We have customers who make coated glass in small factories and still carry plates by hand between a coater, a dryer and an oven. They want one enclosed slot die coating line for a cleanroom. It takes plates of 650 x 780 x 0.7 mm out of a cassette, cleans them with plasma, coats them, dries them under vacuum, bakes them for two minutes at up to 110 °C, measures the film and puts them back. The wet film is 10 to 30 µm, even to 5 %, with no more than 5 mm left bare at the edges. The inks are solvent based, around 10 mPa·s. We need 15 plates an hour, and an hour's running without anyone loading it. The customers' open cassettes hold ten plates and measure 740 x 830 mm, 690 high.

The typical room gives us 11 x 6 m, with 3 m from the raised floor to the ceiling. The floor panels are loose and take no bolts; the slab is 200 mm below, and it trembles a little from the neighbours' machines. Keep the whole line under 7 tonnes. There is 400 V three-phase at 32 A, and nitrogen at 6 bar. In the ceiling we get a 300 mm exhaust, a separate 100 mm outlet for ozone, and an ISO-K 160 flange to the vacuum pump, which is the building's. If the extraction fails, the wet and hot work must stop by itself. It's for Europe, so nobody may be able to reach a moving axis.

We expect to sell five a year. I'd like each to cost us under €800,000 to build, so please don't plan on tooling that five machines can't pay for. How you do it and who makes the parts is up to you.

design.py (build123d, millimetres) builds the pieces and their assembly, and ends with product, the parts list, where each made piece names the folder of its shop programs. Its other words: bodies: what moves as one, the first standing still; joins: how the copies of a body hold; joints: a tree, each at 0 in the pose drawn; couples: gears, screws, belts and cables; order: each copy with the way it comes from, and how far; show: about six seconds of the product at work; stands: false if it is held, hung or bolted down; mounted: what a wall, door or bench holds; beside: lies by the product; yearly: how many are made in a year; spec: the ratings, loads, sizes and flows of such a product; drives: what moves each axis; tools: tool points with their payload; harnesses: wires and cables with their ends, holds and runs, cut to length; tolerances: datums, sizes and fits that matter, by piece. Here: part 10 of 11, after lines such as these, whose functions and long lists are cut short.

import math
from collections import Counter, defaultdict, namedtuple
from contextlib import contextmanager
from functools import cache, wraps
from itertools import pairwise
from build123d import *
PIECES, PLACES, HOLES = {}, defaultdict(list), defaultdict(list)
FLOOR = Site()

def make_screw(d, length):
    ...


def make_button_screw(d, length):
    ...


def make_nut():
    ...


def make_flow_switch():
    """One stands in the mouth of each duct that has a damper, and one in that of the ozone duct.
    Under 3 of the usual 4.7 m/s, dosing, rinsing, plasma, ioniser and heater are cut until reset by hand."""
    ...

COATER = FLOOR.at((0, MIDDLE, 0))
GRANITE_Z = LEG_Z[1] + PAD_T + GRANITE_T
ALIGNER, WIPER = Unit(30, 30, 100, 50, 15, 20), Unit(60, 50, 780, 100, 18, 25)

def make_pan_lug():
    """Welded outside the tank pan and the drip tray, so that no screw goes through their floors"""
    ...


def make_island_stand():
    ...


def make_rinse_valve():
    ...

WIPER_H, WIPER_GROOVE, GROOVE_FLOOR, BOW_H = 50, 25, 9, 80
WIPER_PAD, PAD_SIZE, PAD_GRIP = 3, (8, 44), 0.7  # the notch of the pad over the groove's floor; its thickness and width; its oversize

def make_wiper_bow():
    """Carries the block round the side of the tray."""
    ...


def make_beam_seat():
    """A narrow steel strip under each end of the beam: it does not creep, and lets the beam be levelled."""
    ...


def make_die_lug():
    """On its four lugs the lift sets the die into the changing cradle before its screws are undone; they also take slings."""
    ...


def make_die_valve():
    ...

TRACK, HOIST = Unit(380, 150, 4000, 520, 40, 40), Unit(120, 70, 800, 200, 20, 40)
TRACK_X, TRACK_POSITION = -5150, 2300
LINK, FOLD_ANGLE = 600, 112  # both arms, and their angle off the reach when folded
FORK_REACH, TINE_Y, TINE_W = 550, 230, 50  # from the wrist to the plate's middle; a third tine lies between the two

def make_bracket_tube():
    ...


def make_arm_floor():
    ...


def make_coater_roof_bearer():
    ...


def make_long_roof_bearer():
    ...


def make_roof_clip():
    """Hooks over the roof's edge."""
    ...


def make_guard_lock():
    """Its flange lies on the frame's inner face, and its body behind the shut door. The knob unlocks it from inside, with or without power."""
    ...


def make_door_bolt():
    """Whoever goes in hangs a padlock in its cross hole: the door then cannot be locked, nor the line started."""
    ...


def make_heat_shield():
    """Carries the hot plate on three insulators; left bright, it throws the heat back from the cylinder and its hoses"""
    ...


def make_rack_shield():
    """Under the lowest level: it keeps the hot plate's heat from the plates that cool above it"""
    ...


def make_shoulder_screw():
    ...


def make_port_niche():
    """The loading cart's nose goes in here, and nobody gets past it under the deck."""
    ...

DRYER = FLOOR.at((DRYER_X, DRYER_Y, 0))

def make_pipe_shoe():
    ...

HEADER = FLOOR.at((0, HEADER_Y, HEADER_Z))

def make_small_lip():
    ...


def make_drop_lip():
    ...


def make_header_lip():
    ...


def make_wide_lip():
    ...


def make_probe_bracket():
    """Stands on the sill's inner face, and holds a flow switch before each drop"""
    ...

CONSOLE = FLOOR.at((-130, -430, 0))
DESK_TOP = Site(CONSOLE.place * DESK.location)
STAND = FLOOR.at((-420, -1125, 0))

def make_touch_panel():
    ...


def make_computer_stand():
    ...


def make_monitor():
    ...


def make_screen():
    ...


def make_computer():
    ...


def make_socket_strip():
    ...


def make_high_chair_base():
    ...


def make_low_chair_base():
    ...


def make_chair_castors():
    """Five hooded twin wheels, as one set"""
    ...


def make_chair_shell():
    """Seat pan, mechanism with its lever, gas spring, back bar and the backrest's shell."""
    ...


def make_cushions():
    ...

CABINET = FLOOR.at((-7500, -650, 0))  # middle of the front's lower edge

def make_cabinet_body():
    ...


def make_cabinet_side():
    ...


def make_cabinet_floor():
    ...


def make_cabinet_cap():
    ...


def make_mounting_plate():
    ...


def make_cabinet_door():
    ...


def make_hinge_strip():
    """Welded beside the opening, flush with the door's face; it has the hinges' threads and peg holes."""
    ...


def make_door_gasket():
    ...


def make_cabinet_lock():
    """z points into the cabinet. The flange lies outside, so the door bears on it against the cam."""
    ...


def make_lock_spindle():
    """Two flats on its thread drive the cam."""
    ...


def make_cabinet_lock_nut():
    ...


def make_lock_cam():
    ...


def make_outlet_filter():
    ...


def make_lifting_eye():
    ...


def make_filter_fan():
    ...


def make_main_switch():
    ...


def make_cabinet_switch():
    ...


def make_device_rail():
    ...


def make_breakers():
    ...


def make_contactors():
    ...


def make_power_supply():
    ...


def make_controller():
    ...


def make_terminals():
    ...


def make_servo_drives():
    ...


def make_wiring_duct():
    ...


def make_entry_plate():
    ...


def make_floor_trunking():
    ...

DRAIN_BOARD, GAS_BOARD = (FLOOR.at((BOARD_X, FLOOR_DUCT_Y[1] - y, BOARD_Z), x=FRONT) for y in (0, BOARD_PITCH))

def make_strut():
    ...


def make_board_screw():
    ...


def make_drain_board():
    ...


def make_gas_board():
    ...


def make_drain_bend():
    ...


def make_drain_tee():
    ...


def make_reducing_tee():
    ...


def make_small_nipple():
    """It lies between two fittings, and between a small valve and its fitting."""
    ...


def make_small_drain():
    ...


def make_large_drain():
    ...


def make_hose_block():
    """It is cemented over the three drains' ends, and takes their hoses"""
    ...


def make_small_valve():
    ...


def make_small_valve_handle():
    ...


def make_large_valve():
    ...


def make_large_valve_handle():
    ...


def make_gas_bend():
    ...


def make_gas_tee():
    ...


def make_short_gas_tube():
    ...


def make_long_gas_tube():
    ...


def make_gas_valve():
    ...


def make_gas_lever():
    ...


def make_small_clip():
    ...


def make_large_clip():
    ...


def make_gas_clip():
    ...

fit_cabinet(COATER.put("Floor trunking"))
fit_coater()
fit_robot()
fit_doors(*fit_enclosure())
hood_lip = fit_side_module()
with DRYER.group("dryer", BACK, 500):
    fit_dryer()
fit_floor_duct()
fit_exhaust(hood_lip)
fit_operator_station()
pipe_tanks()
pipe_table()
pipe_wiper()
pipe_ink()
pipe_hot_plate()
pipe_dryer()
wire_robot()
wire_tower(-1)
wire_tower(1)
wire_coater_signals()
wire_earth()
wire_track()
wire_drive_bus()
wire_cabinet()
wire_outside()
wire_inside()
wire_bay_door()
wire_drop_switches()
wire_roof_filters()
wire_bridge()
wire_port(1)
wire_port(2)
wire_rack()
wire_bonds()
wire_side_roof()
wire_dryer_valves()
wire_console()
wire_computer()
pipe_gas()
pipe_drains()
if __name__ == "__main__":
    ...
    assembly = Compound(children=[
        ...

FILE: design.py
        *[place * make_touch_panel() for place in PLACES["Touch panel"]],  # Touch panel
        *[place * make_computer_stand() for place in PLACES["Computer stand"]],  # Computer stand
        *[place * make_monitor() for place in PLACES["Monitor"]],  # Monitor
        *[place * make_screen() for place in PLACES["Screen"]],  # Screen
        *[place * make_computer() for place in PLACES["Computer"]],  # Computer
        *[place * make_socket_strip() for place in PLACES["Socket strip"]],  # Socket strip
        *[place * make_high_chair_base() for place in PLACES["High chair base"]],  # High chair base
        *[place * make_low_chair_base() for place in PLACES["Low chair base"]],  # Low chair base
        *[place * make_chair_castors() for place in PLACES["Chair castors"]],  # Chair castors
        *[place * make_chair_shell() for place in PLACES["Chair shell"]],  # Chair shell
        *[place * make_cushions() for place in PLACES["Cushions"]],  # Cushions
        *[place * make_cabinet_body() for place in PLACES["Cabinet body"]],  # Cabinet body
        *[place * make_cabinet_side() for place in PLACES["Cabinet side"]],  # Cabinet side
        *[place * make_cabinet_floor() for place in PLACES["Cabinet floor"]],  # Cabinet floor
        *[place * make_cabinet_cap() for place in PLACES["Cabinet cap"]],  # Cabinet cap
        *[place * make_mounting_plate() for place in PLACES["Mounting plate"]],  # Mounting plate
        *[place * make_cabinet_door() for place in PLACES["Cabinet door"]],  # Cabinet door
        *[place * make_lifting_eye() for place in PLACES["Lifting eye"]],  # Lifting eye
        *[place * make_filter_fan() for place in PLACES["Filter fan"]],  # Filter fan
        *[place * make_main_switch() for place in PLACES["Main switch"]],  # Main switch
        *[place * make_cabinet_switch() for place in PLACES["Cabinet switch"]],  # Cabinet switch
        *[place * make_device_rail() for place in PLACES["Device rail"]],  # Device rail
        *[place * make_breakers() for place in PLACES["Breakers"]],  # Breakers
        *[place * make_contactors() for place in PLACES["Contactors"]],  # Contactors
        *[place * make_power_supply() for place in PLACES["Power supply"]],  # Power supply
        *[place * make_controller() for place in PLACES["Controller"]],  # Controller
        *[place * make_terminals() for place in PLACES["Terminals"]],  # Terminals
        *[place * make_servo_drives() for place in PLACES["Servo drives"]],  # Servo drives
        *[place * make_wiring_duct() for place in PLACES["Wiring duct"]],  # Wiring duct
        *[place * make_entry_plate() for place in PLACES["Entry plate"]],  # Entry plate
        *[place * make_floor_trunking() for place in PLACES["Floor trunking"]],  # Floor trunking
        *[place * make_strut() for place in PLACES["Strut"]],  # Strut
        *[place * make_board_screw() for place in PLACES["Board screw"]],  # Board screw
        *[place * make_drain_board() for place in PLACES["Drain board"]],  # Drain board
        *[place * make_gas_board() for place in PLACES["Gas board"]],  # Gas board
        *[place * make_drain_bend() for place in PLACES["Drain bend"]],  # Drain bend
        *[place * make_drain_tee() for place in PLACES["Drain tee"]],  # Drain tee
        *[place * make_reducing_tee() for place in PLACES["Reducing tee"]],  # Reducing tee
        *[place * make_small_nipple() for place in PLACES["Small nipple"]],  # Small nipple
        *[place * make_small_drain() for place in PLACES["Small drain"]],  # Small drain
        *[place * make_large_drain() for place in PLACES["Large drain"]],  # Large drain
        *[place * make_hose_block() for place in PLACES["Hose block"]],  # Hose block
        *[place * make_small_valve() for place in PLACES["Small valve"]],  # Small valve
        *[place * make_small_valve_handle() for place in PLACES["Small valve handle"]],  # Small valve handle
        *[place * make_large_valve() for place in PLACES["Large valve"]],  # Large valve
        *[place * make_large_valve_handle() for place in PLACES["Large valve handle"]],  # Large valve handle
        *[place * make_gas_bend() for place in PLACES["Gas bend"]],  # Gas bend
        *[place * make_gas_tee() for place in PLACES["Gas tee"]],  # Gas tee
        *[place * make_short_gas_tube() for place in PLACES["Short gas tube"]],  # Short gas tube
        *[place * make_long_gas_tube() for place in PLACES["Long gas tube"]],  # Long gas tube
        *[place * make_gas_valve() for place in PLACES["Gas valve"]],  # Gas valve
        *[place * make_gas_clip() for place in PLACES["Gas clip"]],  # Gas clip
        *[place * make_gas_lever() for place in PLACES["Gas lever"]],  # Gas lever
        *[place * make_small_clip() for place in PLACES["Small clip"]],  # Small clip
        *[place * make_large_clip() for place in PLACES["Large clip"]],  # Large clip
        *[place * make_button_screw(5, 10) for place in PLACES["Button screw M5x10"]],  # Button screw M5x10
        *[place * make_button_screw(6, 12) for place in PLACES["Button screw M6x12"]],  # Button screw M6x12
        *[place * make_screw(4, 20) for place in PLACES["Screw M4x20"]],  # Screw M4x20
        *[place * make_screw(5, 20) for place in PLACES["Screw M5x20"]],  # Screw M5x20
        *[place * make_screw(5, 110) for place in PLACES["Screw M5x110"]],  # Screw M5x110
        *[place * make_screw(6, 20) for place in PLACES["Screw M6x20"]],  # Screw M6x20
        *[place * make_screw(8, 25) for place in PLACES["Screw M8x25"]],  # Screw M8x25
        *[place * make_screw(8, 70) for place in PLACES["Screw M8x70"]],  # Screw M8x70
        *[place * make_screw(10, 30) for place in PLACES["Screw M10x30"]],  # Screw M10x30
        *[place * make_screw(12, 60) for place in PLACES["Screw M12x60"]],  # Screw M12x60
        *[place * make_pan_lug() for place in PLACES["Pan lug"]],  # Pan lug
        *[place * make_island_stand() for place in PLACES["Island stand"]],  # Island stand
        *[place * make_rinse_valve() for place in PLACES["Rinse valve"]],  # Rinse valve
        *[place * make_wiper_bow() for place in PLACES["Wiper bow"]],  # Wiper bow
        *[place * make_beam_seat() for place in PLACES["Beam seat"]],  # Beam seat
        *[place * make_die_lug() for place in PLACES["Die lug"]],  # Die lug
        *[place * make_bracket_tube() for place in PLACES["Bracket tube"]],  # Bracket tube
        *[place * make_screw(6, 30) for place in PLACES["Screw M6x30"]],  # Screw M6x30
        *[place * make_coater_roof_bearer() for place in PLACES["Coater roof bearer"]],  # Coater roof bearer
        *[place * make_heat_shield() for place in PLACES["Heat shield"]],  # Heat shield
        *[place * make_rack_shield() for place in PLACES["Rack shield"]],  # Rack shield
        *[place * make_port_niche() for place in PLACES["Port niche"]],  # Port niche
        *[place * make_arm_floor() for place in PLACES["Arm floor"]],  # Arm floor
        *[place * make_long_roof_bearer() for place in PLACES["Long roof bearer"]],  # Long roof bearer
        *[place * make_pipe_shoe() for place in PLACES["Pipe shoe"]],  # Pipe shoe
        *[place * make_hinge_strip() for place in PLACES["Hinge strip"]],  # Hinge strip
        *[place * make_door_gasket() for place in PLACES["Door gasket"]],  # Door gasket
        *[place * make_cabinet_lock() for place in PLACES["Cabinet lock"]],  # Cabinet lock
        *[place * make_lock_cam() for place in PLACES["Lock cam"]],  # Lock cam
        *[place * make_outlet_filter() for place in PLACES["Outlet filter"]],  # Outlet filter
        *[place * make_guard_lock() for place in PLACES["Guard lock"]],  # Guard lock
        *[place * make_door_bolt() for place in PLACES["Door bolt"]],  # Door bolt
        *[place * make_lock_spindle() for place in PLACES["Lock spindle"]],  # Lock spindle
        *[place * make_cabinet_lock_nut() for place in PLACES["Cabinet lock nut"]],  # Cabinet lock nut
        *[place * make_die_valve() for place in PLACES["Die valve"]],  # Die valve
        *[place * make_shoulder_screw() for place in PLACES["Shoulder screw"]],  # Shoulder screw
        *[place * make_flow_switch() for place in PLACES["Flow switch"]],  # Flow switch
        *[place * make_probe_bracket() for place in PLACES["Probe bracket"]],  # Probe bracket
        *[place * make_small_lip() for place in PLACES["Small lip"]],  # Small lip
        *[place * make_drop_lip() for place in PLACES["Drop lip"]],  # Drop lip
        *[place * make_header_lip() for place in PLACES["Header lip"]],  # Header lip
        *[place * make_wide_lip() for place in PLACES["Wide lip"]],  # Wide lip
        *[place * make_roof_clip() for place in PLACES["Roof clip"]],  # Roof clip
        *[place * make_nut() for place in PLACES["Nut"]],  # Nut
    ])

COATING_GAP = 0.05
ROBOT_X = TRACK_X + TRACK_POSITION - TRACK.stroke / 2
TRACK_END = TRACK.stroke - TRACK_POSITION
PAD_Z = GRANITE_Z + WIPER.h + WIPER.deck + BOW_H + WIPER_H - WIPER_GROOVE + WIPER_PAD


def arm_reach(distance=None):
    """The arm's joints with the plate's middle so far from the robot's axis; without a distance, folded."""
    swing = round(FOLD_ANGLE - math.degrees(math.acos((distance - FORK_REACH) / (2 * LINK))), 1) if distance else 0
    return {"shoulder": swing, "elbow": -2 * swing, "wrist": swing}


product = {
    "name": "Slot die coating line",
    "yearly": 5,
